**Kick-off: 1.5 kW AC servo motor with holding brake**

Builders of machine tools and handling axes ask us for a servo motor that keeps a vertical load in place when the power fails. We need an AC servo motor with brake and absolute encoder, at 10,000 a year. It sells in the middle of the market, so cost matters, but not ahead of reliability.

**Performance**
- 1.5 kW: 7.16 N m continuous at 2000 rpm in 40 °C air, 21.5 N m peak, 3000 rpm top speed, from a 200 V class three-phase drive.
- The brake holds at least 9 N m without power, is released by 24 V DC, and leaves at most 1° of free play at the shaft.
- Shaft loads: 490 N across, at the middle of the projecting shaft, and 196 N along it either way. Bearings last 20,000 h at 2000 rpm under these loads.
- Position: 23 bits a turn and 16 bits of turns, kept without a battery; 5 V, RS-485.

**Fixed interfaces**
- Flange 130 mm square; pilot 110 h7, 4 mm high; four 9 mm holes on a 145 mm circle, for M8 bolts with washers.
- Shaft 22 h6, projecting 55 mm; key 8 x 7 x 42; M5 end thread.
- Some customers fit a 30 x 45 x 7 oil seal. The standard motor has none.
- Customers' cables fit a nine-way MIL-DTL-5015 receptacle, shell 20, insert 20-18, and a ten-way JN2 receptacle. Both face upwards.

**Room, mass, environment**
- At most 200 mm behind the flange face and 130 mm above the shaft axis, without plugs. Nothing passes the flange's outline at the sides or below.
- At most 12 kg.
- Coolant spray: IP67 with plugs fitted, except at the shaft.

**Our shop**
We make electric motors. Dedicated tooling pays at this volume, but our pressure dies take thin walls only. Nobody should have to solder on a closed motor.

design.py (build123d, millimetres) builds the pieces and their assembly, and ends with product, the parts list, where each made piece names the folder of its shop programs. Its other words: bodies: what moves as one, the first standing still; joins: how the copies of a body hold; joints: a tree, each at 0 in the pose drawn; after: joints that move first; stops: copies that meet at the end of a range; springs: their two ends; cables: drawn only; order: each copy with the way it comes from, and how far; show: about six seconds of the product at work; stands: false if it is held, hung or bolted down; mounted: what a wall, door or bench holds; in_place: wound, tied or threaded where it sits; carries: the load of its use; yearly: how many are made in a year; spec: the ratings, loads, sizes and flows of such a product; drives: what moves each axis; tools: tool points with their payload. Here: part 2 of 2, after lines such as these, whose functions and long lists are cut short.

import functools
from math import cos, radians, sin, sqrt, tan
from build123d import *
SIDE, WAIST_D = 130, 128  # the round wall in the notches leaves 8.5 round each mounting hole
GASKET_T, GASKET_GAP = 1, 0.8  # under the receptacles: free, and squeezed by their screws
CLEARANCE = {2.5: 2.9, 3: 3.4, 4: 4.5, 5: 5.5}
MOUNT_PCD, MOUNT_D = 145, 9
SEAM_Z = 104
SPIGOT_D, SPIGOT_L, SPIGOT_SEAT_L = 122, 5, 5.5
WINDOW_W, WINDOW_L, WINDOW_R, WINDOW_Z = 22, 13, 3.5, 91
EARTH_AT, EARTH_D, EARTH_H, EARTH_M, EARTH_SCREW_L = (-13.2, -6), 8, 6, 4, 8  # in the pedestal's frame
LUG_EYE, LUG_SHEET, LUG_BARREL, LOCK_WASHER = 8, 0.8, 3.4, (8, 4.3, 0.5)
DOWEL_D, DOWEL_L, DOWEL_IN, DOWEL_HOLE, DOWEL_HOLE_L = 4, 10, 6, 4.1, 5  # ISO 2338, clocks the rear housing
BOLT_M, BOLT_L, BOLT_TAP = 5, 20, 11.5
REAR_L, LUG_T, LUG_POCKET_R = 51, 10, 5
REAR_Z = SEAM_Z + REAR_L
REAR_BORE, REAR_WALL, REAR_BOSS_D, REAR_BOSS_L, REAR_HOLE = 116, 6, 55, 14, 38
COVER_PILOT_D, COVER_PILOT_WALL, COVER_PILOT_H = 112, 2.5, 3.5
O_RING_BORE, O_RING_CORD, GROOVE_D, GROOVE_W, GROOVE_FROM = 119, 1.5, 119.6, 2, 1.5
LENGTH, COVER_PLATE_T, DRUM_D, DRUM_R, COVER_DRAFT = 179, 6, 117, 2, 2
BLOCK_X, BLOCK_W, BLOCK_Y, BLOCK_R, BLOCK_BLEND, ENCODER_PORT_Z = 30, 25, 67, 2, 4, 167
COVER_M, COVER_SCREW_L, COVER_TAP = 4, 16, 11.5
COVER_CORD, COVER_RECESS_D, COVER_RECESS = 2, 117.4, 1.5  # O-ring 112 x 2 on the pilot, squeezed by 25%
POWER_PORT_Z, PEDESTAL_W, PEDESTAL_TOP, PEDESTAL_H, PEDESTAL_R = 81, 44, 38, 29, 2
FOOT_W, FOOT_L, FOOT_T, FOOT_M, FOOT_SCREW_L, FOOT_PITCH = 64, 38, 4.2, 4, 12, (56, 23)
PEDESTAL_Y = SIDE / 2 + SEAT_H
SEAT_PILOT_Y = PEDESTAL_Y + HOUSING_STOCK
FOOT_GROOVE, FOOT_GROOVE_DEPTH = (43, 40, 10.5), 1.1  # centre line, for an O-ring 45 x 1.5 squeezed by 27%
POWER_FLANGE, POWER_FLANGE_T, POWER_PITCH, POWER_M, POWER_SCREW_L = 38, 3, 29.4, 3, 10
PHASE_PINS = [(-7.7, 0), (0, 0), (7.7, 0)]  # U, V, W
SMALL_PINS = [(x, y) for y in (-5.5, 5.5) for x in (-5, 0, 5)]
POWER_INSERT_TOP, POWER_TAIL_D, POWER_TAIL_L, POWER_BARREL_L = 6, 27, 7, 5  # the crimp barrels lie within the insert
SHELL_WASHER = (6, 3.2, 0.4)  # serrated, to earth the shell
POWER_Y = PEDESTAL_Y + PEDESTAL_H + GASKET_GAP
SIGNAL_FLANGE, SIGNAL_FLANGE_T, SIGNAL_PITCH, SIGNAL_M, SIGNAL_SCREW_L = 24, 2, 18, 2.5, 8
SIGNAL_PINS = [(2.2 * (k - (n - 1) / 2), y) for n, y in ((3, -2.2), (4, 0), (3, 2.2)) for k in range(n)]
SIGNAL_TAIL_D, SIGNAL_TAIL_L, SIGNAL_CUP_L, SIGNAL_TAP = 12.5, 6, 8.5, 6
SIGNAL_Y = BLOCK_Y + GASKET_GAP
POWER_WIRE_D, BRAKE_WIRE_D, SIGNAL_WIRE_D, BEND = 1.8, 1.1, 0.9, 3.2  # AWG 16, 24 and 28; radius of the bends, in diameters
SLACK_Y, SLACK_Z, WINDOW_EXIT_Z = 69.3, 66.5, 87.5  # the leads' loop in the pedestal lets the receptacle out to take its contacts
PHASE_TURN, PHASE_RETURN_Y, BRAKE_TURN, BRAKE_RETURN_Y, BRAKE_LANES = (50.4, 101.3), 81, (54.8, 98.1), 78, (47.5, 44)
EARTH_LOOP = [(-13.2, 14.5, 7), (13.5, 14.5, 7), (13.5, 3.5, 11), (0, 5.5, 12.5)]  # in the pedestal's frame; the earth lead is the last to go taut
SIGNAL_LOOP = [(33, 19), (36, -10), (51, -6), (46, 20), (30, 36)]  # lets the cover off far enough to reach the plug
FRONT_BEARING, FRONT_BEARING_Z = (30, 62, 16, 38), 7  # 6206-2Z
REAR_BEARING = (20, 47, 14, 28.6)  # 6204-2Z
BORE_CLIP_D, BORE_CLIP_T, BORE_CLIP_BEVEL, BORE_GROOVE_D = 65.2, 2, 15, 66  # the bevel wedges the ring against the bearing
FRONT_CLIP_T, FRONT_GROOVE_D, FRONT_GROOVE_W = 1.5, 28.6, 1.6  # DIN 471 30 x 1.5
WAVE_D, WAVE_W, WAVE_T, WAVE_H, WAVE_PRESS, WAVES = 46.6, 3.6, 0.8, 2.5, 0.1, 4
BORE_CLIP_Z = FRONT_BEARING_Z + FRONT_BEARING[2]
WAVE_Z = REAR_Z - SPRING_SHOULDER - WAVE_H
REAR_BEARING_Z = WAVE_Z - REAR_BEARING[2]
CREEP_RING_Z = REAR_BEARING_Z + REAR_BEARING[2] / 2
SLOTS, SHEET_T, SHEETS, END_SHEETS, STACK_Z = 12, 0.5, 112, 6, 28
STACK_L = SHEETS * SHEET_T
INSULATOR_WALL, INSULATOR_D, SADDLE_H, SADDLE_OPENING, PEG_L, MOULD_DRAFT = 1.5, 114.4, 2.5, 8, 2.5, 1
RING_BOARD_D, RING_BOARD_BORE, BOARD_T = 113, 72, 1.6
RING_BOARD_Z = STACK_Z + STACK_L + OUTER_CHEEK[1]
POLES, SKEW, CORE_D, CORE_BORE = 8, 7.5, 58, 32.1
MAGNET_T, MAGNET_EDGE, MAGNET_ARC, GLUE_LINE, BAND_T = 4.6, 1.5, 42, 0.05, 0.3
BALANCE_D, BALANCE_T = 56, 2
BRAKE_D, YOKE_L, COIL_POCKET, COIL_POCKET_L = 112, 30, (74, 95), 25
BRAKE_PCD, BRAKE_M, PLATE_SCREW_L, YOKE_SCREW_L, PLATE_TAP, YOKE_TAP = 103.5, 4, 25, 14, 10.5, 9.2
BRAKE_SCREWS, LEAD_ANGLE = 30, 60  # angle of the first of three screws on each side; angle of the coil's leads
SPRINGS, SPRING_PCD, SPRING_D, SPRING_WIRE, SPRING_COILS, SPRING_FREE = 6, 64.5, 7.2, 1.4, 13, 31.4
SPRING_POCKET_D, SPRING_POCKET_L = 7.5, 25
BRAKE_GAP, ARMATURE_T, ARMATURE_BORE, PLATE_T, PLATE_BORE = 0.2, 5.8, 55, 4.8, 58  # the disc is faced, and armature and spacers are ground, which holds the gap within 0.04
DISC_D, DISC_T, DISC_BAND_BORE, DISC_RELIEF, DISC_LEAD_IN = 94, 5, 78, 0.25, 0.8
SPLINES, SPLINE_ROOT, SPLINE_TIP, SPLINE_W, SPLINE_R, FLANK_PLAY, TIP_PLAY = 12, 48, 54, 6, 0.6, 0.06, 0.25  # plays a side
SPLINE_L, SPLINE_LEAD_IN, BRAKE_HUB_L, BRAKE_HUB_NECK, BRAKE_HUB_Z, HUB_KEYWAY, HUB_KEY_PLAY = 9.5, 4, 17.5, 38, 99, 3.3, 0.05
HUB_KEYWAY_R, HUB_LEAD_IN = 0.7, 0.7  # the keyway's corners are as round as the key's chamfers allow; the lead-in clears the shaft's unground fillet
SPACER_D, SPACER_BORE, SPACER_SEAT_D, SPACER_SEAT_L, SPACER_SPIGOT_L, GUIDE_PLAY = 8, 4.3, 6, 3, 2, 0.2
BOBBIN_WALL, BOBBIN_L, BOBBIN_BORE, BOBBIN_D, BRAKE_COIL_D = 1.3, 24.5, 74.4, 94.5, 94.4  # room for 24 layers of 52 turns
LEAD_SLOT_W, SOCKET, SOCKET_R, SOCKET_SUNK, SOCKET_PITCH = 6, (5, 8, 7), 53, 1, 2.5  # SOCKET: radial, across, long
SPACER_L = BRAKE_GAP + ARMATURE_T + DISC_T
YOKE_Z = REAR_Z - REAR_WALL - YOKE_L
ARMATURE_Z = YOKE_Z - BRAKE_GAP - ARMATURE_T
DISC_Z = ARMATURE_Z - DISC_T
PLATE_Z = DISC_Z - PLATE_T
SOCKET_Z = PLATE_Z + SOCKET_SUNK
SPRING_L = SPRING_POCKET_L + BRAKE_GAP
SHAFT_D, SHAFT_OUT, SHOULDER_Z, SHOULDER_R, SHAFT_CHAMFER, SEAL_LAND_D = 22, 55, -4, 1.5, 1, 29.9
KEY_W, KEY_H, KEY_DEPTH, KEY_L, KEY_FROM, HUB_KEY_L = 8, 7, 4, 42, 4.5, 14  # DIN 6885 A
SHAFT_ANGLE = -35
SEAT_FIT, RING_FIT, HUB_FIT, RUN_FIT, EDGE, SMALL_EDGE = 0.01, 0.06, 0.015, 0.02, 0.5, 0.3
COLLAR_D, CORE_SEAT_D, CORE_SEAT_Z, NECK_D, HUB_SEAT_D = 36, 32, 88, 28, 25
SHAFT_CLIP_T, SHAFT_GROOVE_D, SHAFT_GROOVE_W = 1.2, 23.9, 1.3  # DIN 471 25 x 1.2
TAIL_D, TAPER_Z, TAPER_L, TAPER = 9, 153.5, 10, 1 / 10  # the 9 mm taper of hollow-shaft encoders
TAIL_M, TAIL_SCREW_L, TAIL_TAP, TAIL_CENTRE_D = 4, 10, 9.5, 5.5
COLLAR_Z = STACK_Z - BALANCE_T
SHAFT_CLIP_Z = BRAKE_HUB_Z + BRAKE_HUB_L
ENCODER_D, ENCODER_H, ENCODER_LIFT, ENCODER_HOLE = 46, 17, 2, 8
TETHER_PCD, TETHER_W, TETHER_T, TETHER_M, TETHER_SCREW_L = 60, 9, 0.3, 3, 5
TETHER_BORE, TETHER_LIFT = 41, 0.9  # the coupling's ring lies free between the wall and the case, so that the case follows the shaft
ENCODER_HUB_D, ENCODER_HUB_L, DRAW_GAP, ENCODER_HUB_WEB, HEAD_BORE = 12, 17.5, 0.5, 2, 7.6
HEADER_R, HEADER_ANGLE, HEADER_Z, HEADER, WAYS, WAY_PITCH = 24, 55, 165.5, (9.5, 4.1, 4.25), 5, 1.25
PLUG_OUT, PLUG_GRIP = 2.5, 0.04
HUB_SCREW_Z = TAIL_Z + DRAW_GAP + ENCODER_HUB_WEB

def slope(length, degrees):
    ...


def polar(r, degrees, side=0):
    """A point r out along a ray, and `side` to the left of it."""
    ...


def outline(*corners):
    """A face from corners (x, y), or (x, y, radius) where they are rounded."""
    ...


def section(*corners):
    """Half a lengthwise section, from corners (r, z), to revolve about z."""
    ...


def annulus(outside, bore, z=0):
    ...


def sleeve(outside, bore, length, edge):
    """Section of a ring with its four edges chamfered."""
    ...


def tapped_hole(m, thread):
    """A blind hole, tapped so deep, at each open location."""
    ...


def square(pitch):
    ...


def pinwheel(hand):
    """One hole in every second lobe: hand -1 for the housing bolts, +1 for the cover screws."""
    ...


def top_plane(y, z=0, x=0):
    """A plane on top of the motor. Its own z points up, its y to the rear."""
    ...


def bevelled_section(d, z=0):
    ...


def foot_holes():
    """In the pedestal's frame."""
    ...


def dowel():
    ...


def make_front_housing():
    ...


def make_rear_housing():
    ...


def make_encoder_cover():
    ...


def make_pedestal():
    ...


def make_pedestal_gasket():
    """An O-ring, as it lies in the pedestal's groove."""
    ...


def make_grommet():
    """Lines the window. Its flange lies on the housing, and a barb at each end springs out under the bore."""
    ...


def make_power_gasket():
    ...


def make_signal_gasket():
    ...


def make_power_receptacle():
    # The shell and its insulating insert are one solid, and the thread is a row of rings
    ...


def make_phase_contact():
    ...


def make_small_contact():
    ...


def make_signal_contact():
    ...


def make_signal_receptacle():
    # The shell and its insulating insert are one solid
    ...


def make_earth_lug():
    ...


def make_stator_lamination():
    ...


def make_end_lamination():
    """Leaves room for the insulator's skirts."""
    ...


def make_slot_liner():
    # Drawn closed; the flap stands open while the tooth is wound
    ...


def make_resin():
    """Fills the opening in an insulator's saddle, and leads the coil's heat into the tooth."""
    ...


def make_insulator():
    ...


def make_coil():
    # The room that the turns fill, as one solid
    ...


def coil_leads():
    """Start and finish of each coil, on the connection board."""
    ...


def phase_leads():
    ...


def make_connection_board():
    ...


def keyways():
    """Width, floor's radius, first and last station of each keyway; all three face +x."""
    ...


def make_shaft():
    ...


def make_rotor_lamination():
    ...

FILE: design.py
def make_magnet():
    seat, half = CORE_D / 2 + GLUE_LINE, MAGNET_ARC / 2
    with BuildPart() as magnet:
        with BuildSketch():
            with BuildLine():
                inside = ThreePointArc(polar(seat, -half), (seat, 0), polar(seat, half))
                crown = ThreePointArc(polar(seat + MAGNET_EDGE, -half), (seat + MAGNET_T, 0), polar(seat + MAGNET_EDGE, half))
                Line(inside @ 0, crown @ 0)
                Line(inside @ 1, crown @ 1)
            make_face()
        extrude(amount=STACK_L / 2)
    return magnet.part


def make_magnet_band():
    bore = CORE_D + 2 * (GLUE_LINE + MAGNET_T)
    with BuildPart() as band:
        extrude(annulus(bore + 2 * BAND_T, bore), STACK_L)
    return band.part


def make_balance_ring():
    with BuildPart() as ring:
        with BuildSketch():
            Circle(BALANCE_D / 2)
        extrude(amount=BALANCE_T)
        with Locations(Plane.YX):
            CounterSinkHole(CORE_SEAT_D / 2, CORE_SEAT_D / 2 + EDGE, counter_sink_angle=90)
    return ring.part


# ======== Brake

def make_brake_yoke():
    with BuildPart() as yoke:
        extrude(annulus(BRAKE_D, REAR_BOSS_D), YOKE_L)
        chamfer(yoke.edges().filter_by(GeomType.CIRCLE).group_by(SortBy.RADIUS)[0], EDGE)
        extrude(coil_pocket(), COIL_POCKET_L, mode=Mode.SUBTRACT)
        with PolarLocations(SPRING_PCD / 2, SPRINGS):
            Hole(SPRING_POCKET_D / 2, SPRING_POCKET_L)
        with Locations(Plane.YX), PolarLocations(BRAKE_PCD / 2, 3, 90 - BRAKE_SCREWS):
            tapped_hole(BRAKE_M, PLATE_TAP)
            Hole(SPACER_SEAT_D / 2, SPACER_SEAT_L)
        with Locations(Plane.XY.offset(YOKE_L)), PolarLocations(SPRING_PCD / 2, 3, BRAKE_SCREWS):
            tapped_hole(BRAKE_M, YOKE_TAP)
    return yoke.part


def coil_pocket():
    """The coil's room in the yoke, with the slot for its leads."""
    with BuildSketch() as pocket:
        add(annulus(COIL_POCKET[1], COIL_POCKET[0]))
        with PolarLocations(COIL_POCKET[1] / 2 - 1, 1, LEAD_ANGLE):
            Rectangle(BRAKE_D / 8, LEAD_SLOT_W, align=(Align.MIN, Align.CENTER))
    return pocket.sketch


def make_bobbin():
    bore, rim, w = BOBBIN_BORE / 2, BOBBIN_D / 2, BOBBIN_WALL
    lean = slope(BOBBIN_L / 2, MOULD_DRAFT)
    with BuildPart() as bobbin:
        revolve(section((bore + lean, 0), (rim, 0), (rim, w - 0.2), (bore + w, w, 0.4), (bore + w, BOBBIN_L - w, 0.4), (rim, BOBBIN_L - w + 0.2),
                        (rim, BOBBIN_L), (bore + lean, BOBBIN_L), (bore, BOBBIN_L / 2)), Axis.Z)
    return bobbin.part


def make_brake_coil():
    bore, w = BOBBIN_BORE / 2 + BOBBIN_WALL, BOBBIN_WALL
    with BuildPart() as coil:
        revolve(section((bore, w, 0.45), (BRAKE_COIL_D / 2, w), (BRAKE_COIL_D / 2, BOBBIN_L - w), (bore, BOBBIN_L - w, 0.45)), Axis.Z)
    return coil.part


def brake_blank(bore, guides):
    """Outline of the armature and of the fixed plate, with the notch for the coil's leads and their socket."""
    with BuildSketch() as blank:
        add(annulus(BRAKE_D, bore))
        with PolarLocations(SOCKET_R - SOCKET[0] / 2, 1, LEAD_ANGLE):
            RectangleRounded(2 * SOCKET[0], SOCKET[1] + 4 * GLUE_LINE, 1, align=(Align.MIN, Align.CENTER), mode=Mode.SUBTRACT)
        if guides:
            # Notches whose flanks slide on the spacers
            with PolarLocations(BRAKE_PCD / 2 + SPACER_D / 2 - SMALL_EDGE, 3, BRAKE_SCREWS):
                SlotCenterToCenter(SPACER_D, SPACER_D + GUIDE_PLAY, mode=Mode.SUBTRACT)
        fillet([v for v in blank.vertices() if abs(v.center().length - BRAKE_D / 2) < 0.01 and abs(v.Y) > 1], 1.5)
    return blank.sketch


def make_armature():
    with BuildPart() as armature:
        extrude(brake_blank(ARMATURE_BORE, guides=True), ARMATURE_T)
    return armature.part


def make_brake_plate():
    with BuildPart() as plate:
        extrude(brake_blank(PLATE_BORE, guides=False), PLATE_T)
        with PolarLocations(BRAKE_PCD / 2, 3, BRAKE_SCREWS):
            Hole(SPACER_BORE / 2)
    return plate.part


def spline(z=0.0, flank=0.0, tip=0.0):
    """Outline of the straight-sided spline, with so much play on each flank, and on tips and roots."""
    with BuildSketch(Plane.XY.offset(z)) as teeth:
        with PolarLocations(SPLINE_TIP / 2, SPLINES):
            Rectangle(SPLINE_TIP / 4, SPLINE_W + 2 * flank)
        Circle(SPLINE_TIP / 2 + tip, mode=Mode.INTERSECT)
        Circle(SPLINE_ROOT / 2 + tip)
        fillet(teeth.vertices(), SPLINE_R)
    return teeth.sketch


def make_brake_disc(stock=0.0):
    """Alike on both sides: a friction band at the rim, a thinner web, and a lead-in round the spline."""
    rim, band, middle = DISC_D / 2, DISC_BAND_BORE / 2, DISC_T / 2
    with BuildPart() as disc:
        revolve(section((0, DISC_RELIEF), (band - DISC_RELIEF, DISC_RELIEF), (band + stock, -stock),
                        (rim - slope(middle + stock, MOULD_DRAFT), -stock), (rim, middle), (0, middle)), Axis.Z)
        extrude(spline(0, FLANK_PLAY, TIP_PLAY), middle, mode=Mode.SUBTRACT)
        loft([spline(DISC_RELIEF, FLANK_PLAY + DISC_LEAD_IN, TIP_PLAY + DISC_LEAD_IN), spline(DISC_RELIEF + DISC_LEAD_IN, FLANK_PLAY, TIP_PLAY)], ruled=True, mode=Mode.SUBTRACT)
        mirror(about=Plane.XY.offset(middle))
    return disc.part


def hub_keyway():
    with BuildSketch() as keyway:
        RectangleRounded(HUB_SEAT_D / 2 + HUB_KEYWAY, KEY_W + HUB_KEY_PLAY, HUB_KEYWAY_R, align=(Align.MIN, Align.CENTER))
    return keyway.sketch


def spline_cone():
    """Corners (r, z) of the lead-in, on which the hub's teeth rise from nothing."""
    return [(SPLINE_ROOT / 2 - SMALL_EDGE, BRAKE_HUB_L), (SPLINE_TIP / 2 + SMALL_EDGE, BRAKE_HUB_L - SPLINE_LEAD_IN - SMALL_EDGE)]


def make_brake_hub():
    with BuildPart() as hub:
        with BuildSketch():
            Circle(BRAKE_HUB_NECK / 2)
        extrude(amount=BRAKE_HUB_L)
        extrude(spline(BRAKE_HUB_L), -SPLINE_L)
        revolve(section(*spline_cone(), (SPLINE_TIP, BRAKE_HUB_L)), Axis.Z, mode=Mode.SUBTRACT)
        with Locations(Plane.YX):
            CounterSinkHole(HUB_SEAT_D / 2, HUB_SEAT_D / 2 + HUB_LEAD_IN, counter_sink_angle=90)
        extrude(hub_keyway(), BRAKE_HUB_L, mode=Mode.SUBTRACT)
    return hub.part


def spacer_outside():
    """Corners (r, z), from the spigot that stands in the yoke; z = 0 bears on the fixed plate."""
    r, spigot_r, end = SPACER_D / 2, (SPACER_SEAT_D - RUN_FIT) / 2, SPACER_L + SPACER_SPIGOT_L
    return [(spigot_r - SMALL_EDGE, end), (spigot_r, end - SMALL_EDGE), (spigot_r, SPACER_L), (r, SPACER_L), (r, SMALL_EDGE), (r - SMALL_EDGE, 0)]


def make_spacer():
    with BuildPart() as spacer:
        revolve(section((0, SPACER_L + SPACER_SPIGOT_L), *spacer_outside(), (0, 0)), Axis.Z)
        Hole(SPACER_BORE / 2)
    return spacer.part


def make_brake_spring():
    """The room that the spring fills when the brake is closed."""
    with BuildPart() as spring:
        extrude(annulus(SPRING_D, SPRING_D - 2 * SPRING_WIRE), SPRING_L)
    return spring.part


def brake_plug_section(grip=0.0):
    """The plug seen from its tip, with the key on its outer side."""
    with BuildSketch() as plug:
        Rectangle(SOCKET[0] - 2.4 - grip, SOCKET[1] - 2.4 - grip)
        with Locations((SOCKET[0] / 2 - 1.2, 1)):
            Rectangle(1.2 - grip, 1.5 - grip)
    return plug.sketch


def make_brake_socket():
    with BuildPart() as socket:
        with BuildSketch():
            RectangleRounded(*SOCKET[:2], 1)
        extrude(amount=SOCKET[2])
        extrude(brake_plug_section(PLUG_GRIP), SOCKET[2] - 2, mode=Mode.SUBTRACT)
    return socket.part


def make_brake_plug():
    with BuildPart() as plug:
        extrude(brake_plug_section(), SOCKET[2] - 2)
        extrude(brake_plug_section(), -PLUG_OUT)
    return plug.part


# ======== Encoder

def make_encoder():
    # Case and stator coupling are one solid; bearings, glass disc, turn counter and circuit lie within
    r, hub, top, hub_top = ENCODER_D / 2, ENCODER_HUB_D / 2 + 0.1, ENCODER_LIFT + ENCODER_H, TAPER_Z + ENCODER_HUB_L - REAR_Z + 0.2
    ear, t, lift, root = TETHER_PCD / 2 + TETHER_W / 2, TETHER_T, TETHER_LIFT, TETHER_BORE / 2 + EDGE
    with BuildPart() as encoder:
        # The coupling is a flat ring, fast to two pads on the case
        extrude(annulus(ENCODER_D, TETHER_BORE, lift), t)
        with BuildSketch(Plane.XY.offset(lift)):
            add(annulus(ENCODER_D, TETHER_BORE))
            Rectangle(TETHER_W, 2 * ENCODER_D, mode=Mode.INTERSECT)
        extrude(amount=ENCODER_LIFT - lift)
        # A quarter turn from the pads, its two arms reach down to the rear housing's wall
        with BuildSketch(Plane.XZ):
            add(outline((root, lift + t), (root, lift), (r + 1, lift), (r + 2, 0), (ear, 0), (ear, t), (r + 2.1, t), (r + 1.1, lift + t)))
            mirror(about=Plane.YZ)
        extrude(amount=TETHER_W / 2, both=True)
        with PolarLocations(TETHER_PCD / 2, 2):
            Hole(CLEARANCE[TETHER_M] / 2, ENCODER_LIFT)
        revolve(section((hub, ENCODER_LIFT), (r, ENCODER_LIFT), (r, top, 1.5), (ENCODER_HOLE / 2, top), (ENCODER_HOLE / 2, hub_top), (hub, hub_top)), Axis.Z)
        # Pocket for the header
        with Locations((0, 0, HEADER_Z - REAR_Z)), PolarLocations(HEADER_R, 1, HEADER_ANGLE):
            Box(HEADER[1], HEADER[0], HEADER[2], align=(Align.MAX, Align.CENTER, Align.MIN), mode=Mode.SUBTRACT)
    return encoder.part


def make_encoder_hub():
    """The encoder's hollow shaft. The central screw draws it on the taper."""
    r, floor = ENCODER_HUB_D / 2, TAPER_L + DRAW_GAP
    with BuildPart() as hub:
        revolve(section((TAIL_D / 2, 0), (r, 0), (r, ENCODER_HUB_L), (0, ENCODER_HUB_L), (0, floor), ((TAIL_D - TAPER * floor) / 2, floor)), Axis.Z)
        with Locations(Plane.XY.offset(ENCODER_HUB_L)):
            CounterBoreHole(CLEARANCE[TAIL_M] / 2, HEAD_BORE / 2, ENCODER_HUB_L - floor - ENCODER_HUB_WEB)
    return hub.part


def plug_section(grip=0.0):
    """The plug seen from its wires, with the key on its top."""
    width, _, height = HEADER
    with BuildSketch(Plane.YZ) as plug:
        with Locations((0, height / 2 - 0.2)):
            Rectangle(width - 2 - grip, height - 1.8 - grip)
        with Locations((1.5, height - 1.1)):
            Rectangle(1.5 - grip, 1 - grip)
    return plug.sketch


def make_header():
    width, depth, height = HEADER
    with BuildPart() as header:
        Box(depth, width, height, align=(Align.MAX, Align.CENTER, Align.MIN))
        extrude(plug_section(PLUG_GRIP), 1 - depth, mode=Mode.SUBTRACT)
    return header.part


def make_plug():
    with BuildPart() as plug:
        extrude(plug_section(), 1 - HEADER[1])
        extrude(plug_section(), PLUG_OUT)
    return plug.part


# ======== Standard parts

def inner_ring(bore, outside, width, shoulder):
    with BuildPart() as ring:
        revolve(sleeve(shoulder, bore, width, EDGE), Axis.Z)
        with Locations((0, 0, width / 2)):
            Torus((bore + outside) / 4, 0.15 * (outside - bore) + RUN_FIT, mode=Mode.SUBTRACT)
    return ring.part


def outer_ring(bore, outside, width, shoulder):
    # The two shields, the cage and the row of balls are one solid with the ring
    r, lip, shield = outside / 2, outside / 2 - width / 4, shoulder / 2 + 0.3
    with BuildPart() as ring:
        revolve(section((shield, 0.5), (lip, 0.5), (lip, 0), (r - EDGE, 0), (r, EDGE), (r, width - EDGE), (r - EDGE, width), (lip, width), (lip, width - 0.5), (shield, width - 0.5)), Axis.Z)
        with Locations((0, 0, width / 2)):
            Torus((bore + outside) / 4, 0.15 * (outside - bore))
    return ring.part


def retaining_ring(outside, bore, thickness, lug_r, lug_d):
    with BuildPart() as ring:
        with BuildSketch():
            add(annulus(outside, bore))
            Rectangle(outside, lug_d, align=(Align.MIN, Align.CENTER), mode=Mode.SUBTRACT)
            with Locations([(sqrt(lug_r ** 2 - lug_d ** 2), side * lug_d) for side in (-1, 1)]):
                Circle(lug_d * 0.55)
                Circle(lug_d * 0.2, mode=Mode.SUBTRACT)
        extrude(amount=thickness)
    return ring.part


def make_bore_clip():
    with BuildPart() as ring:
        add(retaining_ring(BORE_CLIP_D, 55, BORE_CLIP_T, 27.5, 6))
        revolve(bevelled_section(BORE_GROOVE_D), Axis.Z, mode=Mode.INTERSECT)
    return ring.part


def make_front_clip():
    return retaining_ring(34.6, FRONT_GROOVE_D, FRONT_CLIP_T, 17.2, 4.5)


def make_shaft_clip():
    return retaining_ring(29.5, SHAFT_GROOVE_D, SHAFT_CLIP_T, 15, 4)


def make_wave_spring():
    swing = (WAVE_H - WAVE_T) / 2 + WAVE_PRESS
    with BuildPart() as spring:
        for angle in range(5, 360, 10):
            with BuildSketch(Plane.XZ.rotated((0, 0, angle))), Locations(((WAVE_D - WAVE_W) / 2, WAVE_H / 2 + swing * sin(radians(WAVES * angle)))):
                Rectangle(WAVE_W, WAVE_T)
        loft()
    return spring.part


def o_ring(bore, cord):
    with BuildPart() as ring:
        Torus((bore + cord) / 2, cord / 2)
    return ring.part


def washer(outside, bore, thickness):
    with BuildPart() as ring:
        extrude(annulus(outside, bore), thickness)
    return ring.part


def make_dowel():
    with BuildPart() as pin:
        Cylinder(DOWEL_D / 2, DOWEL_L, align=(Align.CENTER, Align.CENTER, Align.MIN))
        chamfer(pin.edges().filter_by(GeomType.CIRCLE), 0.1 * DOWEL_D)
    return pin.part


def parallel_key(length):
    with BuildPart() as key:
        with BuildSketch(Plane.YZ):
            SlotOverall(length, KEY_W, rotation=90)
        extrude(amount=KEY_H)
        chamfer(key.faces().filter_by(Plane.YZ).edges(), 0.3)
    return key.part


def shank(m, length):
    return [(0, -length), (0.38 * m, -length), (m / 2, 0.12 * m - length), (m / 2, 0)]


def cap_screw(m, length):
    """ISO 4762."""
    head, key = {4: (7, 3), 5: (8.5, 4)}[m]
    with BuildPart() as screw:
        revolve(section(*shank(m, length), (head / 2, 0), (head / 2, 0.9 * m), (head / 2 - 0.1 * m, m), (0, m)), Axis.Z)
        with BuildSketch(Plane.XY.offset(m)):
            RegularPolygon(key / 2, 6, major_radius=False)
        extrude(amount=-0.55 * m, mode=Mode.SUBTRACT)
    return screw.part


def pan_screw(m, length):
    """ISO 7045."""
    head, height = {2.5: (5, 2.1), 3: (5.6, 2.4), 4: (8, 3.1)}[m]
    with BuildPart() as screw:
        revolve(section(*shank(m, length), (head / 2, 0), (head / 2, height, 0.55 * height), (0, height)), Axis.Z)
        with BuildSketch(Plane.XY.offset(height)):
            Rectangle(m, m / 4)
            Rectangle(m / 4, m)
        extrude(amount=-0.6 * height, mode=Mode.SUBTRACT)
    return screw.part


# ======== Places

MOTOR = Plane(origin=(0, 0, SIDE / 2), x_dir=(-1, 0, 0), z_dir=(0, 1, 0)).location
OVER = Rot(180, 0, 0)
PEDESTAL = MOTOR * top_plane(PEDESTAL_Y, POWER_PORT_Z).location
POWER = MOTOR * top_plane(POWER_Y, POWER_PORT_Z).location
SIGNAL = MOTOR * top_plane(SIGNAL_Y, ENCODER_PORT_Z, BLOCK_X).location
EARTH = MOTOR * top_plane(SIDE / 2 + EARTH_H, POWER_PORT_Z).location * Pos(EARTH_AT) * Rot(0, 0, 90)
UNDER = Pos(0, 0, -(GASKET_T + GASKET_GAP) / 2)  # a gasket, from the face that squeezes it
SEGMENTS = [360 / SLOTS * k for k in range(SLOTS)]


def at(z, angle=0, r=0):
    """A place at station z, turned about the motor's axis, r out from it."""
    return MOTOR * Rot(0, 0, angle) * Pos(r, 0, z)


def on_rotor(z, angle=0, r=0):
    return at(z, SHAFT_ANGLE + angle, r)


HEADER_PLACE, SOCKET_PLACE = at(HEADER_Z, HEADER_ANGLE, HEADER_R), at(SOCKET_Z, LEAD_ANGLE, SOCKET_R)

if __name__ == "__main__":
    stator_lamination, end_lamination, rotor_lamination = make_stator_lamination(), make_end_lamination(), make_rotor_lamination()
    middle_sheets = range(END_SHEETS, SHEETS - END_SHEETS)
    liner, insulator, resin, coil, magnet = make_slot_liner(), make_insulator(), make_resin(), make_coil(), make_magnet()
    tooth_ends = [place for a in SEGMENTS for place in (at(STACK_Z, a) * OVER, at(STACK_Z + STACK_L, a))]
    balance_ring, spacer, spring, shell_washer = make_balance_ring(), make_spacer(), make_brake_spring(), washer(*SHELL_WASHER)
    phase_contact, small_contact, signal_contact = make_phase_contact(), make_small_contact(), make_signal_contact()
    bolt, cover_screw, foot_screw = cap_screw(BOLT_M, BOLT_L), cap_screw(COVER_M, COVER_SCREW_L), cap_screw(FOOT_M, FOOT_SCREW_L)
    plate_screw, yoke_screw = cap_screw(BRAKE_M, PLATE_SCREW_L), cap_screw(BRAKE_M, YOKE_SCREW_L)
    power_screw, signal_screw, tether_screw = pan_screw(POWER_M, POWER_SCREW_L), pan_screw(SIGNAL_M, SIGNAL_SCREW_L), pan_screw(TETHER_M, TETHER_SCREW_L)
    drive_keyway, _, brake_keyway = keyways()
    assembly = Compound(children=[
        at(0) * make_front_housing(),  # Front housing-1
        at(SEAM_Z) * make_rear_housing(),  # Rear housing-1
        at(REAR_Z) * make_encoder_cover(),  # Encoder cover-1
        PEDESTAL * make_pedestal(),  # Pedestal-1
        at(REAR_Z + COVER_RECESS / 2) * o_ring(COVER_PILOT_D, COVER_CORD),  # Cover gasket-1
        PEDESTAL * Pos(0, 0, FOOT_GROOVE_DEPTH / 2) * make_pedestal_gasket(),  # Pedestal gasket-1
        at(SEAM_Z - SPIGOT_L + GROOVE_FROM + GROOVE_W / 2) * o_ring(O_RING_BORE, O_RING_CORD),  # O-ring-1
        at(SEAM_Z - DOWEL_IN) * Pos(dowel()) * make_dowel(),  # Dowel-1
        *[at(SEAM_Z + LUG_T) * Pos(hole) * bolt for hole in pinwheel(-1)],  # Housing bolt
        *[at(REAR_Z + COVER_PLATE_T) * Pos(hole) * cover_screw for hole in pinwheel(1)],  # Cover screw
        *[PEDESTAL * Pos(*hole, FOOT_T) * foot_screw for hole in foot_holes()],  # Pedestal screw
        POWER * UNDER * make_power_gasket(),  # Power gasket-1
        POWER * make_power_receptacle(),  # Power receptacle-1
        *[POWER * Pos(pin) * phase_contact for pin in PHASE_PINS],  # Phase contact
        *[POWER * Pos(pin) * small_contact for pin in SMALL_PINS],  # Small contact
        *[POWER * Pos(*hole, POWER_FLANGE_T) * shell_washer for hole in square(POWER_PITCH)],  # Shell washer
        *[POWER * Pos(*hole, POWER_FLANGE_T + SHELL_WASHER[2]) * power_screw for hole in square(POWER_PITCH)],  # Power screw
        SIGNAL * UNDER * make_signal_gasket(),  # Encoder gasket-1
        SIGNAL * make_signal_receptacle(),  # Encoder receptacle-1
        *[SIGNAL * Pos(pin) * signal_contact for pin in SIGNAL_PINS],  # Encoder contact
        *[SIGNAL * Pos(*hole, SIGNAL_FLANGE_T) * signal_screw for hole in square(SIGNAL_PITCH)],  # Receptacle screw
        EARTH * make_earth_lug(),  # Earth lug-1
        EARTH * Pos(0, 0, LUG_SHEET) * washer(*LOCK_WASHER),  # Lock washer-1
        EARTH * Pos(0, 0, LUG_SHEET + LOCK_WASHER[2]) * cap_screw(EARTH_M, EARTH_SCREW_L),  # Earth screw-1
        MOTOR * top_plane(SEAT_PILOT_Y, WINDOW_Z).location * make_grommet(),  # Grommet-1
        *[at(STACK_Z + k * SHEET_T, a) * stator_lamination for a in SEGMENTS for k in middle_sheets],  # Stator lamination
        *[at(STACK_Z + k * SHEET_T, a) * end_lamination for a in SEGMENTS for k in range(SHEETS) if k not in middle_sheets],  # End lamination
        *[place * liner for a in SEGMENTS for place in (at(STACK_Z, a), at(STACK_Z + STACK_L, a) * OVER)],  # Slot liner
        *[place * insulator for place in tooth_ends],  # Insulator
        *[place * resin for place in tooth_ends],  # Resin
        *[at(STACK_Z + STACK_L / 2, a) * coil for a in SEGMENTS],  # Stator coil
        at(RING_BOARD_Z) * make_connection_board(),  # Connection board-1
        on_rotor(0) * make_shaft(),  # Shaft-1
        on_rotor(drive_keyway[2] + KEY_L / 2, r=drive_keyway[1]) * parallel_key(KEY_L),  # Drive key-1
        *[on_rotor(STACK_Z + k * SHEET_T) * rotor_lamination for k in range(SHEETS // 2)],  # Rotor lamination
        *[on_rotor(STACK_Z + (k + 1) * SHEET_T) * OVER * rotor_lamination for k in range(SHEETS // 2, SHEETS)],  # Rotor lamination
        *[on_rotor(STACK_Z + row * STACK_L / 2, 360 / POLES * k + SKEW * (0.5 - row)) * magnet for row in (0, 1) for k in range(POLES)],  # Magnet
        on_rotor(STACK_Z) * make_magnet_band(),  # Magnet band-1
        *[on_rotor(z) * balance_ring for z in (COLLAR_Z, STACK_Z + STACK_L)],  # Balance ring
        at(FRONT_BEARING_Z) * inner_ring(*FRONT_BEARING),  # Front bearing inner-1
        at(FRONT_BEARING_Z) * outer_ring(*FRONT_BEARING),  # Front bearing outer-1
        at(BORE_CLIP_Z, 90) * make_bore_clip(),  # Bearing clip-1
        on_rotor(FRONT_BEARING_Z - FRONT_CLIP_T, 180) * make_front_clip(),  # Shaft clip-1
        at(REAR_BEARING_Z) * inner_ring(*REAR_BEARING),  # Rear bearing inner-1
        at(REAR_BEARING_Z) * outer_ring(*REAR_BEARING),  # Rear bearing outer-1
        at(WAVE_Z) * make_wave_spring(),  # Wave spring-1

        at(CREEP_RING_Z) * o_ring(REAR_BEARING[1], O_RING_CORD),  # Creep ring-1
        on_rotor(brake_keyway[2] + HUB_KEY_L / 2, r=brake_keyway[1]) * parallel_key(HUB_KEY_L),  # Hub key-1
        on_rotor(BRAKE_HUB_Z) * make_brake_hub(),  # Brake hub-1
        on_rotor(SHAFT_CLIP_Z, 180) * make_shaft_clip(),  # Hub clip-1
        on_rotor(DISC_Z) * make_brake_disc(),  # Brake disc-1
        at(YOKE_Z) * make_brake_yoke(),  # Brake yoke-1
        at(YOKE_Z + COIL_POCKET_L - BOBBIN_L) * make_bobbin(),  # Bobbin-1
        at(YOKE_Z + COIL_POCKET_L - BOBBIN_L) * make_brake_coil(),  # Brake coil-1
        *[at(YOKE_Z - BRAKE_GAP, 360 / SPRINGS * k, SPRING_PCD / 2) * spring for k in range(SPRINGS)],  # Brake spring
        at(ARMATURE_Z) * make_armature(),  # Armature-1
        *[at(DISC_Z, BRAKE_SCREWS + 120 * k, BRAKE_PCD / 2) * spacer for k in range(3)],  # Spacer
        at(PLATE_Z) * make_brake_plate(),  # Brake plate-1
        *[at(PLATE_Z, BRAKE_SCREWS + 120 * k, BRAKE_PCD / 2) * OVER * plate_screw for k in range(3)],  # Plate screw
        *[at(REAR_Z, BRAKE_SCREWS + 120 * k, SPRING_PCD / 2) * yoke_screw for k in range(3)],  # Yoke screw
        SOCKET_PLACE * make_brake_socket(),  # Brake socket-1
        SOCKET_PLACE * make_brake_plug(),  # Brake plug-1
        at(REAR_Z) * make_encoder(),  # Encoder-1
        on_rotor(TAPER_Z) * make_encoder_hub(),  # Encoder hub-1
        on_rotor(HUB_SCREW_Z) * cap_screw(TAIL_M, TAIL_SCREW_L),  # Hub screw-1
        *[at(REAR_Z + TETHER_T, angle, TETHER_PCD / 2) * tether_screw for angle in (0, 180)],  # Encoder screw
        HEADER_PLACE * make_header(),  # Encoder header-1
        HEADER_PLACE * make_plug(),  # Encoder plug-1
    ])


# ======== Wiring

def spot(place, point):
    """Where a point of the frame `place` lies in the product."""
    return (place * Pos(point)).position


def wire(d, finish, corners, place=Location()):
    """A wire from corner to corner, with round bends."""
    corners = [spot(place, corner) for corner in corners]
    ways = [(b - a).normalized() for a, b in zip(corners, corners[1:])]
    points = [(corners[0], ways[0])]
    for corner, come, go in zip(corners[1:], ways, ways[1:]):
        half = come.get_angle(go) / 2
        reach, inward = slope(BEND * d, half), BEND * d * (1 / cos(radians(half)) - 1)
        points += [(corner - come * reach, come), (corner + (go - come).normalized() * inward, (come + go).normalized()), (corner + go * reach, go)]
    points.append((corners[-1], ways[-1]))
    apart = [points[0], *[p for p, q in zip(points[1:], points[2:]) if min((p[0] - q[0]).length, (p[0] - corners[0]).length) > d / 2], points[-1]]
    return {"d": d, "finish": finish, "through": [["frame", list(point), list(way)] for point, way in apart]}


def to_contact(pin, return_y):
    """Corners from the window, forward along the pedestal's floor, back again, and up into a contact's crimp barrel."""
    x, z = -pin[0], POWER_PORT_Z + pin[1]
    return [(x, SLACK_Y, WINDOW_EXIT_Z), (x, SLACK_Y, SLACK_Z), (x, return_y, SLACK_Z), (x, return_y, z), (x, POWER_Y - POWER_BARREL_L, z)]


def phase_wire(pin, lead, colour):
    return wire(POWER_WIRE_D, colour, [(*lead, RING_BOARD_Z), (*lead, PHASE_TURN[1]), (lead[0], *PHASE_TURN), *to_contact(pin, PHASE_RETURN_Y)], MOTOR)


def coil_wire(side):
    """From the brake's coil, along the yoke's slot and past the armature, into the socket."""
    y = side * SOCKET_PITCH / 2
    return wire(BRAKE_WIRE_D, "yellow plastic", [(BRAKE_COIL_D / 2, y, YOKE_Z + COIL_POCKET_L / 2), (SOCKET_R, y, YOKE_Z + 3), (SOCKET_R, y, SOCKET_Z + SOCKET[2])], at(0, LEAD_ANGLE))


def brake_wire(side, lane, pin):
    """From the brake's plug, under the arches of the phase leads, and up through the window."""
    way, x, (y, z) = polar(SOCKET_R, LEAD_ANGLE, side * SOCKET_PITCH / 2), -pin[0], BRAKE_TURN
    return wire(BRAKE_WIRE_D, "yellow plastic", [(*way, SOCKET_Z - PLUG_OUT), (*way, z), (x, lane, z), (x, y, z), *to_contact(pin, BRAKE_RETURN_Y)], MOTOR)


def earth_wire(pin):
    barrel = spot(EARTH, (LUG_EYE, 0, LUG_BARREL / 2 + 0.1))
    return wire(POWER_WIRE_D, "green plastic", [barrel, *[spot(PEDESTAL, corner) for corner in EARTH_LOOP], spot(POWER, (*pin, -POWER_BARREL_L))])


def signal_wire(way, pin, colour):
    """One of five that lie side by side: out of the plug, round the loop beside the encoder, and up the cover's passage."""
    left, height = (way - WAYS // 2) * WAY_PITCH, HEADER_Z + HEADER[2] / 2 - 0.2
    run = [Vector(*p, height) for p in (polar(HEADER_R + PLUG_OUT, HEADER_ANGLE), polar(HEADER_R + 9, HEADER_ANGLE), *SIGNAL_LOOP, (BLOCK_X, SIGNAL_Y))]
    sides = [(b - a).normalized().rotate(Axis.Z, 90) for a, b in zip(run, run[1:])]
    beside = [corner + (m + n) * left / (1 + m.dot(n)) for corner, m, n in zip(run, [sides[0], *sides], sides)]
    cup = [spot(SIGNAL, (*pin, -SIGNAL_CUP_L - below)) for below in (10, 0)]
    return wire(SIGNAL_WIRE_D, colour, [*[spot(MOTOR, corner) for corner in beside], *cup])


# ======== Product

def copies(name, count, first=1):
    return [f"{name}-{k}" for k in range(first, first + count)]


def chain(names, how):
    return [[a, b, how] for a, b in zip(names, names[1:])]


def put(names, way, travel):
    return {"put": [names] if isinstance(names, str) else names, "from": list(way), "travel": travel}


def stack(names):
    return [put(name, REAR, 2) for name in names]


def made(folder, material, finish):
    return {"folder": folder, "material": material, "finish": finish}


def bought(name, material, finish, grams, **more):
    return {"bought": name, "material": material, "finish": finish, "grams": grams, **more}


def screw(standard, m, length, finish="zinc steel"):
    return {"bought": f"{standard} M{m}x{length}", "finish": finish}


def segment_stack(k):
    middle, ends = SHEETS - 2 * END_SHEETS, copies("End lamination", 2 * END_SHEETS, 2 * END_SHEETS * k + 1)
    return [*ends[:END_SHEETS], *copies("Stator lamination", middle, k * middle + 1), *ends[END_SHEETS:]]


def across(angle):
    """A direction square to the motor's axis."""
    return list(spot(MOTOR, polar(1, angle)) - MOTOR.position)


def segment_steps(k):
    sheets, (liner_a, liner_b), (front, rear) = segment_stack(k), copies("Slot liner", 2, 2 * k + 1), copies("Insulator", 2, 2 * k + 1)
    return [{"put": sheets[:1]}, *stack(sheets[1:]), put(front, FRONT, 10), put(rear, REAR, 10), {"put": copies("Resin", 2, 2 * k + 1), "in_place": "poured"},
            put(liner_a, across(SEGMENTS[k] + 90), 15), put(liner_b, across(SEGMENTS[k] - 90), 15), {"put": [f"Stator coil-{k + 1}"], "in_place": "wound"}]


def segment_joins(k):
    """The stack is bonded by its coating. Rib and groove interlock the segments; the closed ring is dipped, and the varnish bonds winding and board."""
    sheets, coil_name = segment_stack(k), f"Stator coil-{k + 1}"
    front, rear = copies("Insulator", 2, 2 * k + 1)
    bonded = [front, rear, *copies("Slot liner", 2, 2 * k + 1), *copies("Resin", 2, 2 * k + 1)]
    return [*chain([front, *sheets, rear, "Connection board-1"], "glue"), *[[coil_name, name, "glue"] for name in bonded]]


FRONT, REAR, UP, DOWN = (0, -1, 0), (0, 1, 0), (0, 0, 1), (0, 0, -1)
CORE, MAGNETS = copies("Rotor lamination", SHEETS), copies("Magnet", 2 * POLES)
POWER_UNIT = "power receptacle MIL-DTL-5015 shell 20, insert 20-18, 9 crimp pins that release from the rear, 250 V 23 A"
SIGNAL_UNIT = "encoder receptacle JN2AS10ML2-R, 10 pins"
ENCODER_UNIT = "absolute encoder with its own bearings, 23 bits a turn and 16 bits of turns, batteryless, RS-485, 5 V 0.15 A, to 115 C"
BLACK = "#141414 paint"
AXIS_HEIGHT = SIDE / 2

product = {
    "name": "AC servo motor with brake, 1.5 kW",
    "yearly": 10000,
    "pieces": {
        "Front housing": made("front_housing", "aluminium A356", BLACK),
        "Rear housing": made("rear_housing", "aluminium A356", BLACK),
        "Encoder cover": made("encoder_cover", "aluminium A380", BLACK),
        "Pedestal": made("pedestal", "aluminium A380", BLACK),
        "Grommet": made("grommet", "rubber NBR", "black rubber"),
        "Stator lamination": made("stator_lamination", "electrical steel M400-50A", "steel"),
        "End lamination": made("end_lamination", "electrical steel M400-50A", "steel"),
        "Slot liner": made("slot_liner", "PET", "white plastic"),  # polyester film faced with aramid paper, class F
        "Insulator": made("insulator", "PBT-GF30 V0", "#e6dcc0 plastic"),
        "Connection board": made("connection_board", "FR4", "green plastic"),
        "Shaft": made("shaft", "steel C45", "steel"),
        "Rotor lamination": made("rotor_lamination", "electrical steel M400-50A", "steel"),
        "Balance ring": made("balance_ring", "brass C260", "brass"),
        "Brake yoke": made("brake_yoke", "sintered steel", "blackened steel"),  # a soft magnetic grade, of plain iron powder
        "Bobbin": made("bobbin", "PBT-GF30 V0", "#e6dcc0 plastic"),
        "Brake spring": made("brake_spring", "spring steel", "steel"),  # oil-tempered wire, heat-set
        "Armature": made("armature", "mild steel S235", "steel"),
        "Brake plate": made("brake_plate", "mild steel S235", "steel"),
        "Spacer": made("spacer", "free-cutting steel 11SMnPb30", "steel"),
        "Brake disc": made("brake_disc", "bakelite", "#5a4632 plastic"),  # phenolic friction compound with fibres, for holding brakes, static friction 0.4
        "Brake hub": made("brake_hub", "sintered steel", "blackened steel"),
        # Of coils, resin and band, only the wire, the resin and the tape are bought; they are wound or poured in place
        "Stator coil": bought("enamelled copper wire 0.6 mm grade 2, class H, coil of 129 turns, 1.25 ohm", "copper", "copper", 53),
        "Resin": bought("heat-conducting epoxy resin, 2 W/m K", "epoxy", "#3a3a3a plastic", 0.5),
        "Brake coil": bought("enamelled copper wire 0.375 mm, coil of 1150 turns in layers, 24 V 0.5 A", "copper", "copper", 310),
        "Magnet": bought("arc magnet NdFeB N42SH, nickel plated", "NdFeB", "nickel", 17.1),
        "Magnet band": bought("glass fibre banding tape 0.3 mm, epoxy impregnated", "glass fibre", "#d9cfa6 plastic", 6),
        "Front bearing inner": bought("ball bearing 6206-2Z, 30 x 62 x 16", "bearing steel 100Cr6", "steel", 55),
        "Front bearing outer": bought("ball bearing 6206-2Z, 30 x 62 x 16", "bearing steel 100Cr6", "steel", 145),
        "Rear bearing inner": bought("ball bearing 6204-2Z, 20 x 47 x 14", "bearing steel 100Cr6", "steel", 30),
        "Rear bearing outer": bought("ball bearing 6204-2Z, 20 x 47 x 14", "bearing steel 100Cr6", "steel", 80),
        "Bearing clip": bought("bevelled circlip for a 62 mm bore, 2 thick, 15 degrees", "spring steel", "blackened steel", 12, flexible=True),
        "Shaft clip": bought("circlip DIN 471 30 x 1.5", "spring steel", "blackened steel", 3.3, flexible=True),
        "Hub clip": bought("circlip DIN 471 25 x 1.2", "spring steel", "blackened steel", 2, flexible=True),
        "Wave spring": bought("nested wave spring of two turns for a 47 mm bearing, 260 N at 2.5 mm", "spring steel", "blackened steel", 3.5, flexible=True),
        "Drive key": bought(f"parallel key DIN 6885 A {KEY_W} x {KEY_H} x {KEY_L}", "steel C45", "steel", 18),
        "Hub key": bought(f"parallel key DIN 6885 A {KEY_W} x {KEY_H} x {HUB_KEY_L}", "steel C45", "steel", 5),
        "Dowel": {"bought": f"ISO2338 {DOWEL_D}x{DOWEL_L}"},
        "Lock washer": bought("serrated lock washer DIN 6798 A 4.3", "spring steel", "zinc steel", 0.14),
        "Shell washer": bought("serrated lock washer DIN 6798 A 3.2", "spring steel", "zinc steel", 0.06),
        "O-ring": {"bought": f"ORING {O_RING_BORE}x{O_RING_CORD}", "material": "rubber NBR"},
        "Cover gasket": {"bought": f"ORING {COVER_PILOT_D}x{COVER_CORD}", "material": "rubber NBR"},
        "Creep ring": {"bought": f"ORING {REAR_BEARING[1]}x{O_RING_CORD}", "material": "rubber NBR"},
        "Pedestal gasket": bought(f"O-ring 45 x {O_RING_CORD}, laid in a square groove", "rubber NBR", "black rubber", 0.3),
        "Power receptacle": bought(POWER_UNIT, "aluminium", BLACK, 32),
        "Phase contact": bought(POWER_UNIT, "brass", "silver", 1.2),
        "Small contact": bought(POWER_UNIT, "brass", "silver", 0.6),
        "Power gasket": bought("flange gasket for a size 20 receptacle", "rubber NBR", "black rubber", 1),
        "Encoder receptacle": bought(SIGNAL_UNIT, "zinc", "#1c1c1e paint", 8),
        "Encoder contact": bought(SIGNAL_UNIT, "brass", "gold", 0.055),
        "Encoder gasket": bought("flange gasket for a JN2 receptacle", "rubber NBR", "black rubber", 0.5),
        "Earth lug": bought("ring terminal M4, 1.5 mm2", "copper", "tin", 0.6),
        "Brake socket": bought("keyed socket, 2 ways, 2.5 pitch, 3 A, to 125 C", "PBT-GF30", "#e6dcc0 plastic", 0.4),
        "Brake plug": bought("keyed plug, 2 ways, 2.5 pitch, 3 A, to 125 C", "PBT-GF30", "white plastic", 0.2),
        "Encoder": bought(ENCODER_UNIT, "aluminium", "aluminium", 60),
        "Encoder hub": bought(ENCODER_UNIT, "stainless steel 303", "stainless steel", 12),
        "Encoder header": bought(ENCODER_UNIT, "PA6", "#e6dcc0 plastic", 0.2),
        "Encoder plug": bought("keyed plug, 5 ways, 1.25 pitch, to 125 C", "PBT-GF30", "white plastic", 0.2),
        # Every screw but those on serrated washers comes coated with thread locker; only the one that turns has a join for it
        "Housing bolt": screw("ISO4762", BOLT_M, BOLT_L, "blackened steel"),
        "Cover screw": screw("ISO4762", COVER_M, COVER_SCREW_L, "blackened steel"),
        "Pedestal screw": screw("ISO4762", FOOT_M, FOOT_SCREW_L, "blackened steel"),
        "Power screw": screw("ISO7045", POWER_M, POWER_SCREW_L, "blackened steel"),
        "Receptacle screw": screw("ISO7045", SIGNAL_M, SIGNAL_SCREW_L, "blackened steel"),
        "Earth screw": screw("ISO4762", EARTH_M, EARTH_SCREW_L),
        "Plate screw": screw("ISO4762", BRAKE_M, PLATE_SCREW_L),
        "Yoke screw": screw("ISO4762", BRAKE_M, YOKE_SCREW_L),
        "Hub screw": screw("ISO4762", TAIL_M, TAIL_SCREW_L),
        "Encoder screw": screw("ISO7045", TETHER_M, TETHER_SCREW_L),
    },
    "bodies": {
        "frame": ["Front housing-1"],
        # The friction disc turns with the rotor, but floats along its spline when the brake is open
        "rotor": ["Shaft-1", "Drive key-1", *CORE, *MAGNETS, "Magnet band-1", *copies("Balance ring", 2), "Front bearing inner-1", "Rear bearing inner-1",
                  "Hub key-1", "Brake hub-1", "Hub clip-1", "Brake disc-1", "Shaft clip-1", "Encoder hub-1", "Hub screw-1"],
        "armature": ["Armature-1"],
    },
    "joins": [
        *[join for k in range(SLOTS) for join in segment_joins(k)],
        ["Stator lamination-1", "Front housing-1", "press"], *[[segment_stack(k)[0], "Front housing-1", "glue"] for k in range(SLOTS)],
        ["Front bearing outer-1", "Front housing-1", "glue"], ["Dowel-1", "Front housing-1", "press"], ["Grommet-1", "Front housing-1", "snap"],
        *chain(CORE, "glue"), [CORE[0], "Shaft-1", "glue"], [CORE[-1], "Shaft-1", "glue"],
        *[[name, CORE[SHEETS // 4 + k // POLES * SHEETS // 2], "glue"] for k, name in enumerate(MAGNETS)],
        ["Magnet band-1", MAGNETS[0], "glue"], ["Magnet band-1", MAGNETS[-1], "glue"],
        *[[name, "Shaft-1", "press"] for name in (*copies("Balance ring", 2), "Front bearing inner-1", "Rear bearing inner-1", "Drive key-1", "Hub key-1", "Brake hub-1")],
        ["Balance ring-1", CORE[0], "glue"], ["Balance ring-2", CORE[-1], "glue"],
        ["Brake coil-1", "Bobbin-1", "glue"], ["Bobbin-1", "Brake yoke-1", "glue"], ["Brake socket-1", "Brake plate-1", "glue"], ["Hub screw-1", "Shaft-1", "glue"],
        ["Encoder plug-1", "Encoder header-1", "press"], ["Brake plug-1", "Brake socket-1", "press"],  # each plug has a latch, which a finger frees
    ],
    "joints": [
        {"name": "shaft", "type": "hinge", "on": "frame", "moves": "rotor", "at": [0, 0, AXIS_HEIGHT], "axis": list(FRONT), "after": {"brake": BRAKE_GAP}},
        {"name": "brake", "type": "slide", "on": "frame", "moves": "armature", "at": [0, ARMATURE_Z, AXIS_HEIGHT], "axis": list(REAR), "range": [0, BRAKE_GAP]},
    ],
    "stops": [{"joint": "brake", "at": 0, "between": ["Armature-1", "Brake disc-1"]}, {"joint": "brake", "at": BRAKE_GAP, "between": ["Armature-1", "Brake yoke-1"]}],
    # Six springs of 96 N on two faces at 43 mm: the brake holds 19.7 N m at its friction of 0.4, and is rated at 9.
    # At a friction of 0.25, with springs 0.4 short, 5% relaxed and 0.15 of wear, it holds 10.7. Its lash is 0.5 degrees in all.
    # At 110 C and 21.6 V its magnet pulls 1150 N across the gap of 0.2, and 770 N across 0.3; it opens up to 0.36.
    "springs": [{"copy": name, "from": ["armature", list(place.position)], "to": ["frame", list((place * Pos(0, 0, SPRING_L)).position)]}
                for k, name in enumerate(copies("Brake spring", SPRINGS)) for place in [at(YOKE_Z - BRAKE_GAP, 360 / SPRINGS * k, SPRING_PCD / 2)]],
    # 0.87 N m per ampere cold, and 0.83 warm: 8.6 A rated, 28.4 A peak. 2000 rpm rated; at the top speed of 3000 the winding induces 160 V.
    "drives": [{"joint": "shaft", "by": ["Stator coil-1", "Magnet-1"], "rated": 7.16, "peak": 21.5, "speed": 18000, "brake": True}],
    "tools": [{"on": "Shaft-1", "at": [0, (SHOULDER_Z - SHAFT_OUT) / 2, AXIS_HEIGHT], "payload_kg": 50}],  # the shaft's rated load, 490 N across it
    # Supply rails, all from the cabinet, which also holds the fuses, the overload trip, safe torque off, the stop button, the brake relay and its surge absorber:
    #   200 V three-phase from the drive, 8.6 A (28.4 A peak): three large contacts, AWG 16 wires, connection board, four coils a phase in star.
    #   Earth: a small contact, an AWG 16 wire, the lug on the front housing.
    #     The other castings are earthed through their bare, machined joint faces, and the power receptacle's shell through four serrated washers and their screws.
    #   24 V DC 0.5 A through the brake relay and the stop button: two small contacts, two yellow wires, plug and socket in the brake's plate, brake coil.
    #   5 V DC 0.15 A from the drive: encoder receptacle, plug, encoder (5 V, 0 V, RS-485 pair, shield).
    # The power receptacle's contacts are crimped on their leads beforehand, and click into its insert.
    # The brake's leads run in a glass sleeve, and the encoder receptacle's solder cups have heat-shrink sleeves; neither is drawn
    "cables": [
        *[phase_wire(*each) for each in zip(PHASE_PINS, phase_leads(), ("red plastic", "white plastic", "blue plastic"))],
        earth_wire(SMALL_PINS[4]),
        *[brake_wire(*each) for each in zip((1, -1), BRAKE_LANES, (SMALL_PINS[0], SMALL_PINS[2]))],
        *[coil_wire(side) for side in (-1, 1)],
        *[wire(0.65, "copper", [(*lead, RING_BOARD_Z - 1.8), (*lead, RING_BOARD_Z + BOARD_T)], MOTOR) for pair in coil_leads() for lead in pair],
        *[signal_wire(way, SIGNAL_PINS[pin], f"{colour} plastic") for way, (pin, colour) in enumerate(((3, "red"), (4, "black"), (8, "green"), (5, "blue"), (6, "white")))],
    ],
    # Between the steps the stator is dipped and gauged, the front housing is heated to 150 C for it, and the rotor is balanced.
    # The rotor is pressed into the front bearing against a sleeve under the inner ring. Its preload of 260 N outweighs the rated thrust of 196 N.
    # A press closes the brake for its screws, with the disc centred on a splined mandrel.
    # The brake's leads hang through the window and are plugged in before the rear end goes on. They are drawn up as it slides home,
    # and 24 V on them holds the brake open while the shaft is turned slowly, so that the disc finds the spline.
    "order": [
        *[{"group": f"segment {k + 1}", "steps": segment_steps(k)} for k in range(SLOTS)],
        {"group": "stator", "steps": [{"put": ["@segment 1"]}, *[put(f"@segment {k + 1}", REAR, 80) for k in range(1, SLOTS)], put("Connection board-1", REAR, 10)]},
        {"group": "core", "steps": [{"put": CORE[:1]}, *stack(CORE[1:]), put(MAGNETS[:POLES], FRONT, 30), put(MAGNETS[POLES:], REAR, 30),
                                    {"put": ["Magnet band-1"], "in_place": "wound"}]},
        {"group": "rotor", "steps": [{"put": ["Shaft-1"]}, put("Balance ring-1", REAR, 145), put("@core", REAR, 140), put("Balance ring-2", REAR, 85),
                                     put("Hub key-1", across(SHAFT_ANGLE), 10), put("Brake hub-1", REAR, 70), put("Hub clip-1", REAR, 50),
                                     put(["Rear bearing inner-1", "Rear bearing outer-1"], REAR, 30)]},
        {"group": "brake winding", "steps": [{"put": ["Bobbin-1"]}, {"put": ["Brake coil-1"], "in_place": "wound"}]},
        {"group": "fixed plate", "steps": [{"put": ["Brake plate-1"]}, put("Brake socket-1", across(LEAD_ANGLE), 10)]},
        {"group": "brake", "steps": [{"put": ["Brake yoke-1"]}, put("@brake winding", FRONT, 30), put(copies("Spacer", 3), FRONT, 15), put(copies("Brake spring", SPRINGS), FRONT, 30),
                                     put("Armature-1", FRONT, 15), put("Brake disc-1", FRONT, 15), put("@fixed plate", FRONT, 10), put(copies("Plate screw", 3), FRONT, 30)]},
        {"group": "rear end", "steps": [{"put": ["Rear housing-1"]}, put("Creep ring-1", FRONT, 60), put("Wave spring-1", FRONT, 60), put("@brake", FRONT, 55),
                                        put(copies("Yoke screw", 3), REAR, 20), put("O-ring-1", FRONT, 10), put("Brake plug-1", FRONT, 12)]},
        {"group": "pedestal", "steps": [{"put": ["Pedestal-1"]}, put("Pedestal gasket-1", DOWN, 10)]},
        {"group": "lid", "steps": [{"put": ["Encoder cover-1"]}, put("Encoder gasket-1", UP, 10), put(["Encoder receptacle-1", *copies("Encoder contact", 10)], UP, 15),
                                   put(copies("Receptacle screw", 4), UP, 20)]},
        {"put": ["Front housing-1"]},
        put("@stator", REAR, 90),
        put("Dowel-1", REAR, 15), put("Grommet-1", UP, 15),
        put(["Front bearing inner-1", "Front bearing outer-1"], REAR, 100),
        put("Bearing clip-1", REAR, 85),
        put("@rotor", REAR, 165), put("Shaft clip-1", FRONT, 70),
        put("@rear end", REAR, 70),
        put(copies("Housing bolt", 4), REAR, 55),
        put("Earth lug-1", UP, 10), put("Lock washer-1", UP, 10), put("Earth screw-1", UP, 15),
        put("@pedestal", UP, 20), put(copies("Pedestal screw", 4), UP, 20),
        put("Power gasket-1", UP, 10), put(["Power receptacle-1", *copies("Phase contact", 3), *copies("Small contact", 6)], UP, 20),
        put(copies("Shell washer", 4), UP, 25), put(copies("Power screw", 4), UP, 30),
        put(["Encoder-1", "Encoder hub-1", "Encoder header-1"], REAR, 15), put("Hub screw-1", REAR, 25), put(copies("Encoder screw", 2), REAR, 25),
        put("Encoder plug-1", across(HEADER_ANGLE), 6),
        put("Cover gasket-1", REAR, 25), put("@lid", REAR, 25), put(copies("Cover screw", 4), REAR, 35),
        put("Drive key-1", across(SHAFT_ANGLE), 10),
    ],
    "show": [{"move": {"brake": BRAKE_GAP}, "seconds": 0.4}, {"move": {"shaft": 180}, "seconds": 1}, {"move": {"shaft": 1080}, "seconds": 2.2},
             {"move": {"shaft": 0}, "seconds": 2.2}, {"move": {"brake": 0}, "seconds": 0.4}],
    "carries": [{"on": ["Shaft-1"], "newtons": 490}],
    "stands": False,
    "mounted": ["Front housing-1"],
    # IP67 holds with both plugs on, and not at the shaft, whose oil seal this version lacks
    "spec": {"grams": 10600, "size": [SIDE, SHAFT_OUT + LENGTH, 183], "volts": 230, "watts": 1500, "ip": 67, "mates": [["Front housing-1", f"PCD {MOUNT_PCD}"]],
             "loads": [{"joint": "shaft", "newton_metres": 21.5}, {"on": "Shaft-1", "newtons": 196, "way": list(REAR), "at": [0, -SHAFT_OUT, AXIS_HEIGHT]}]},
}
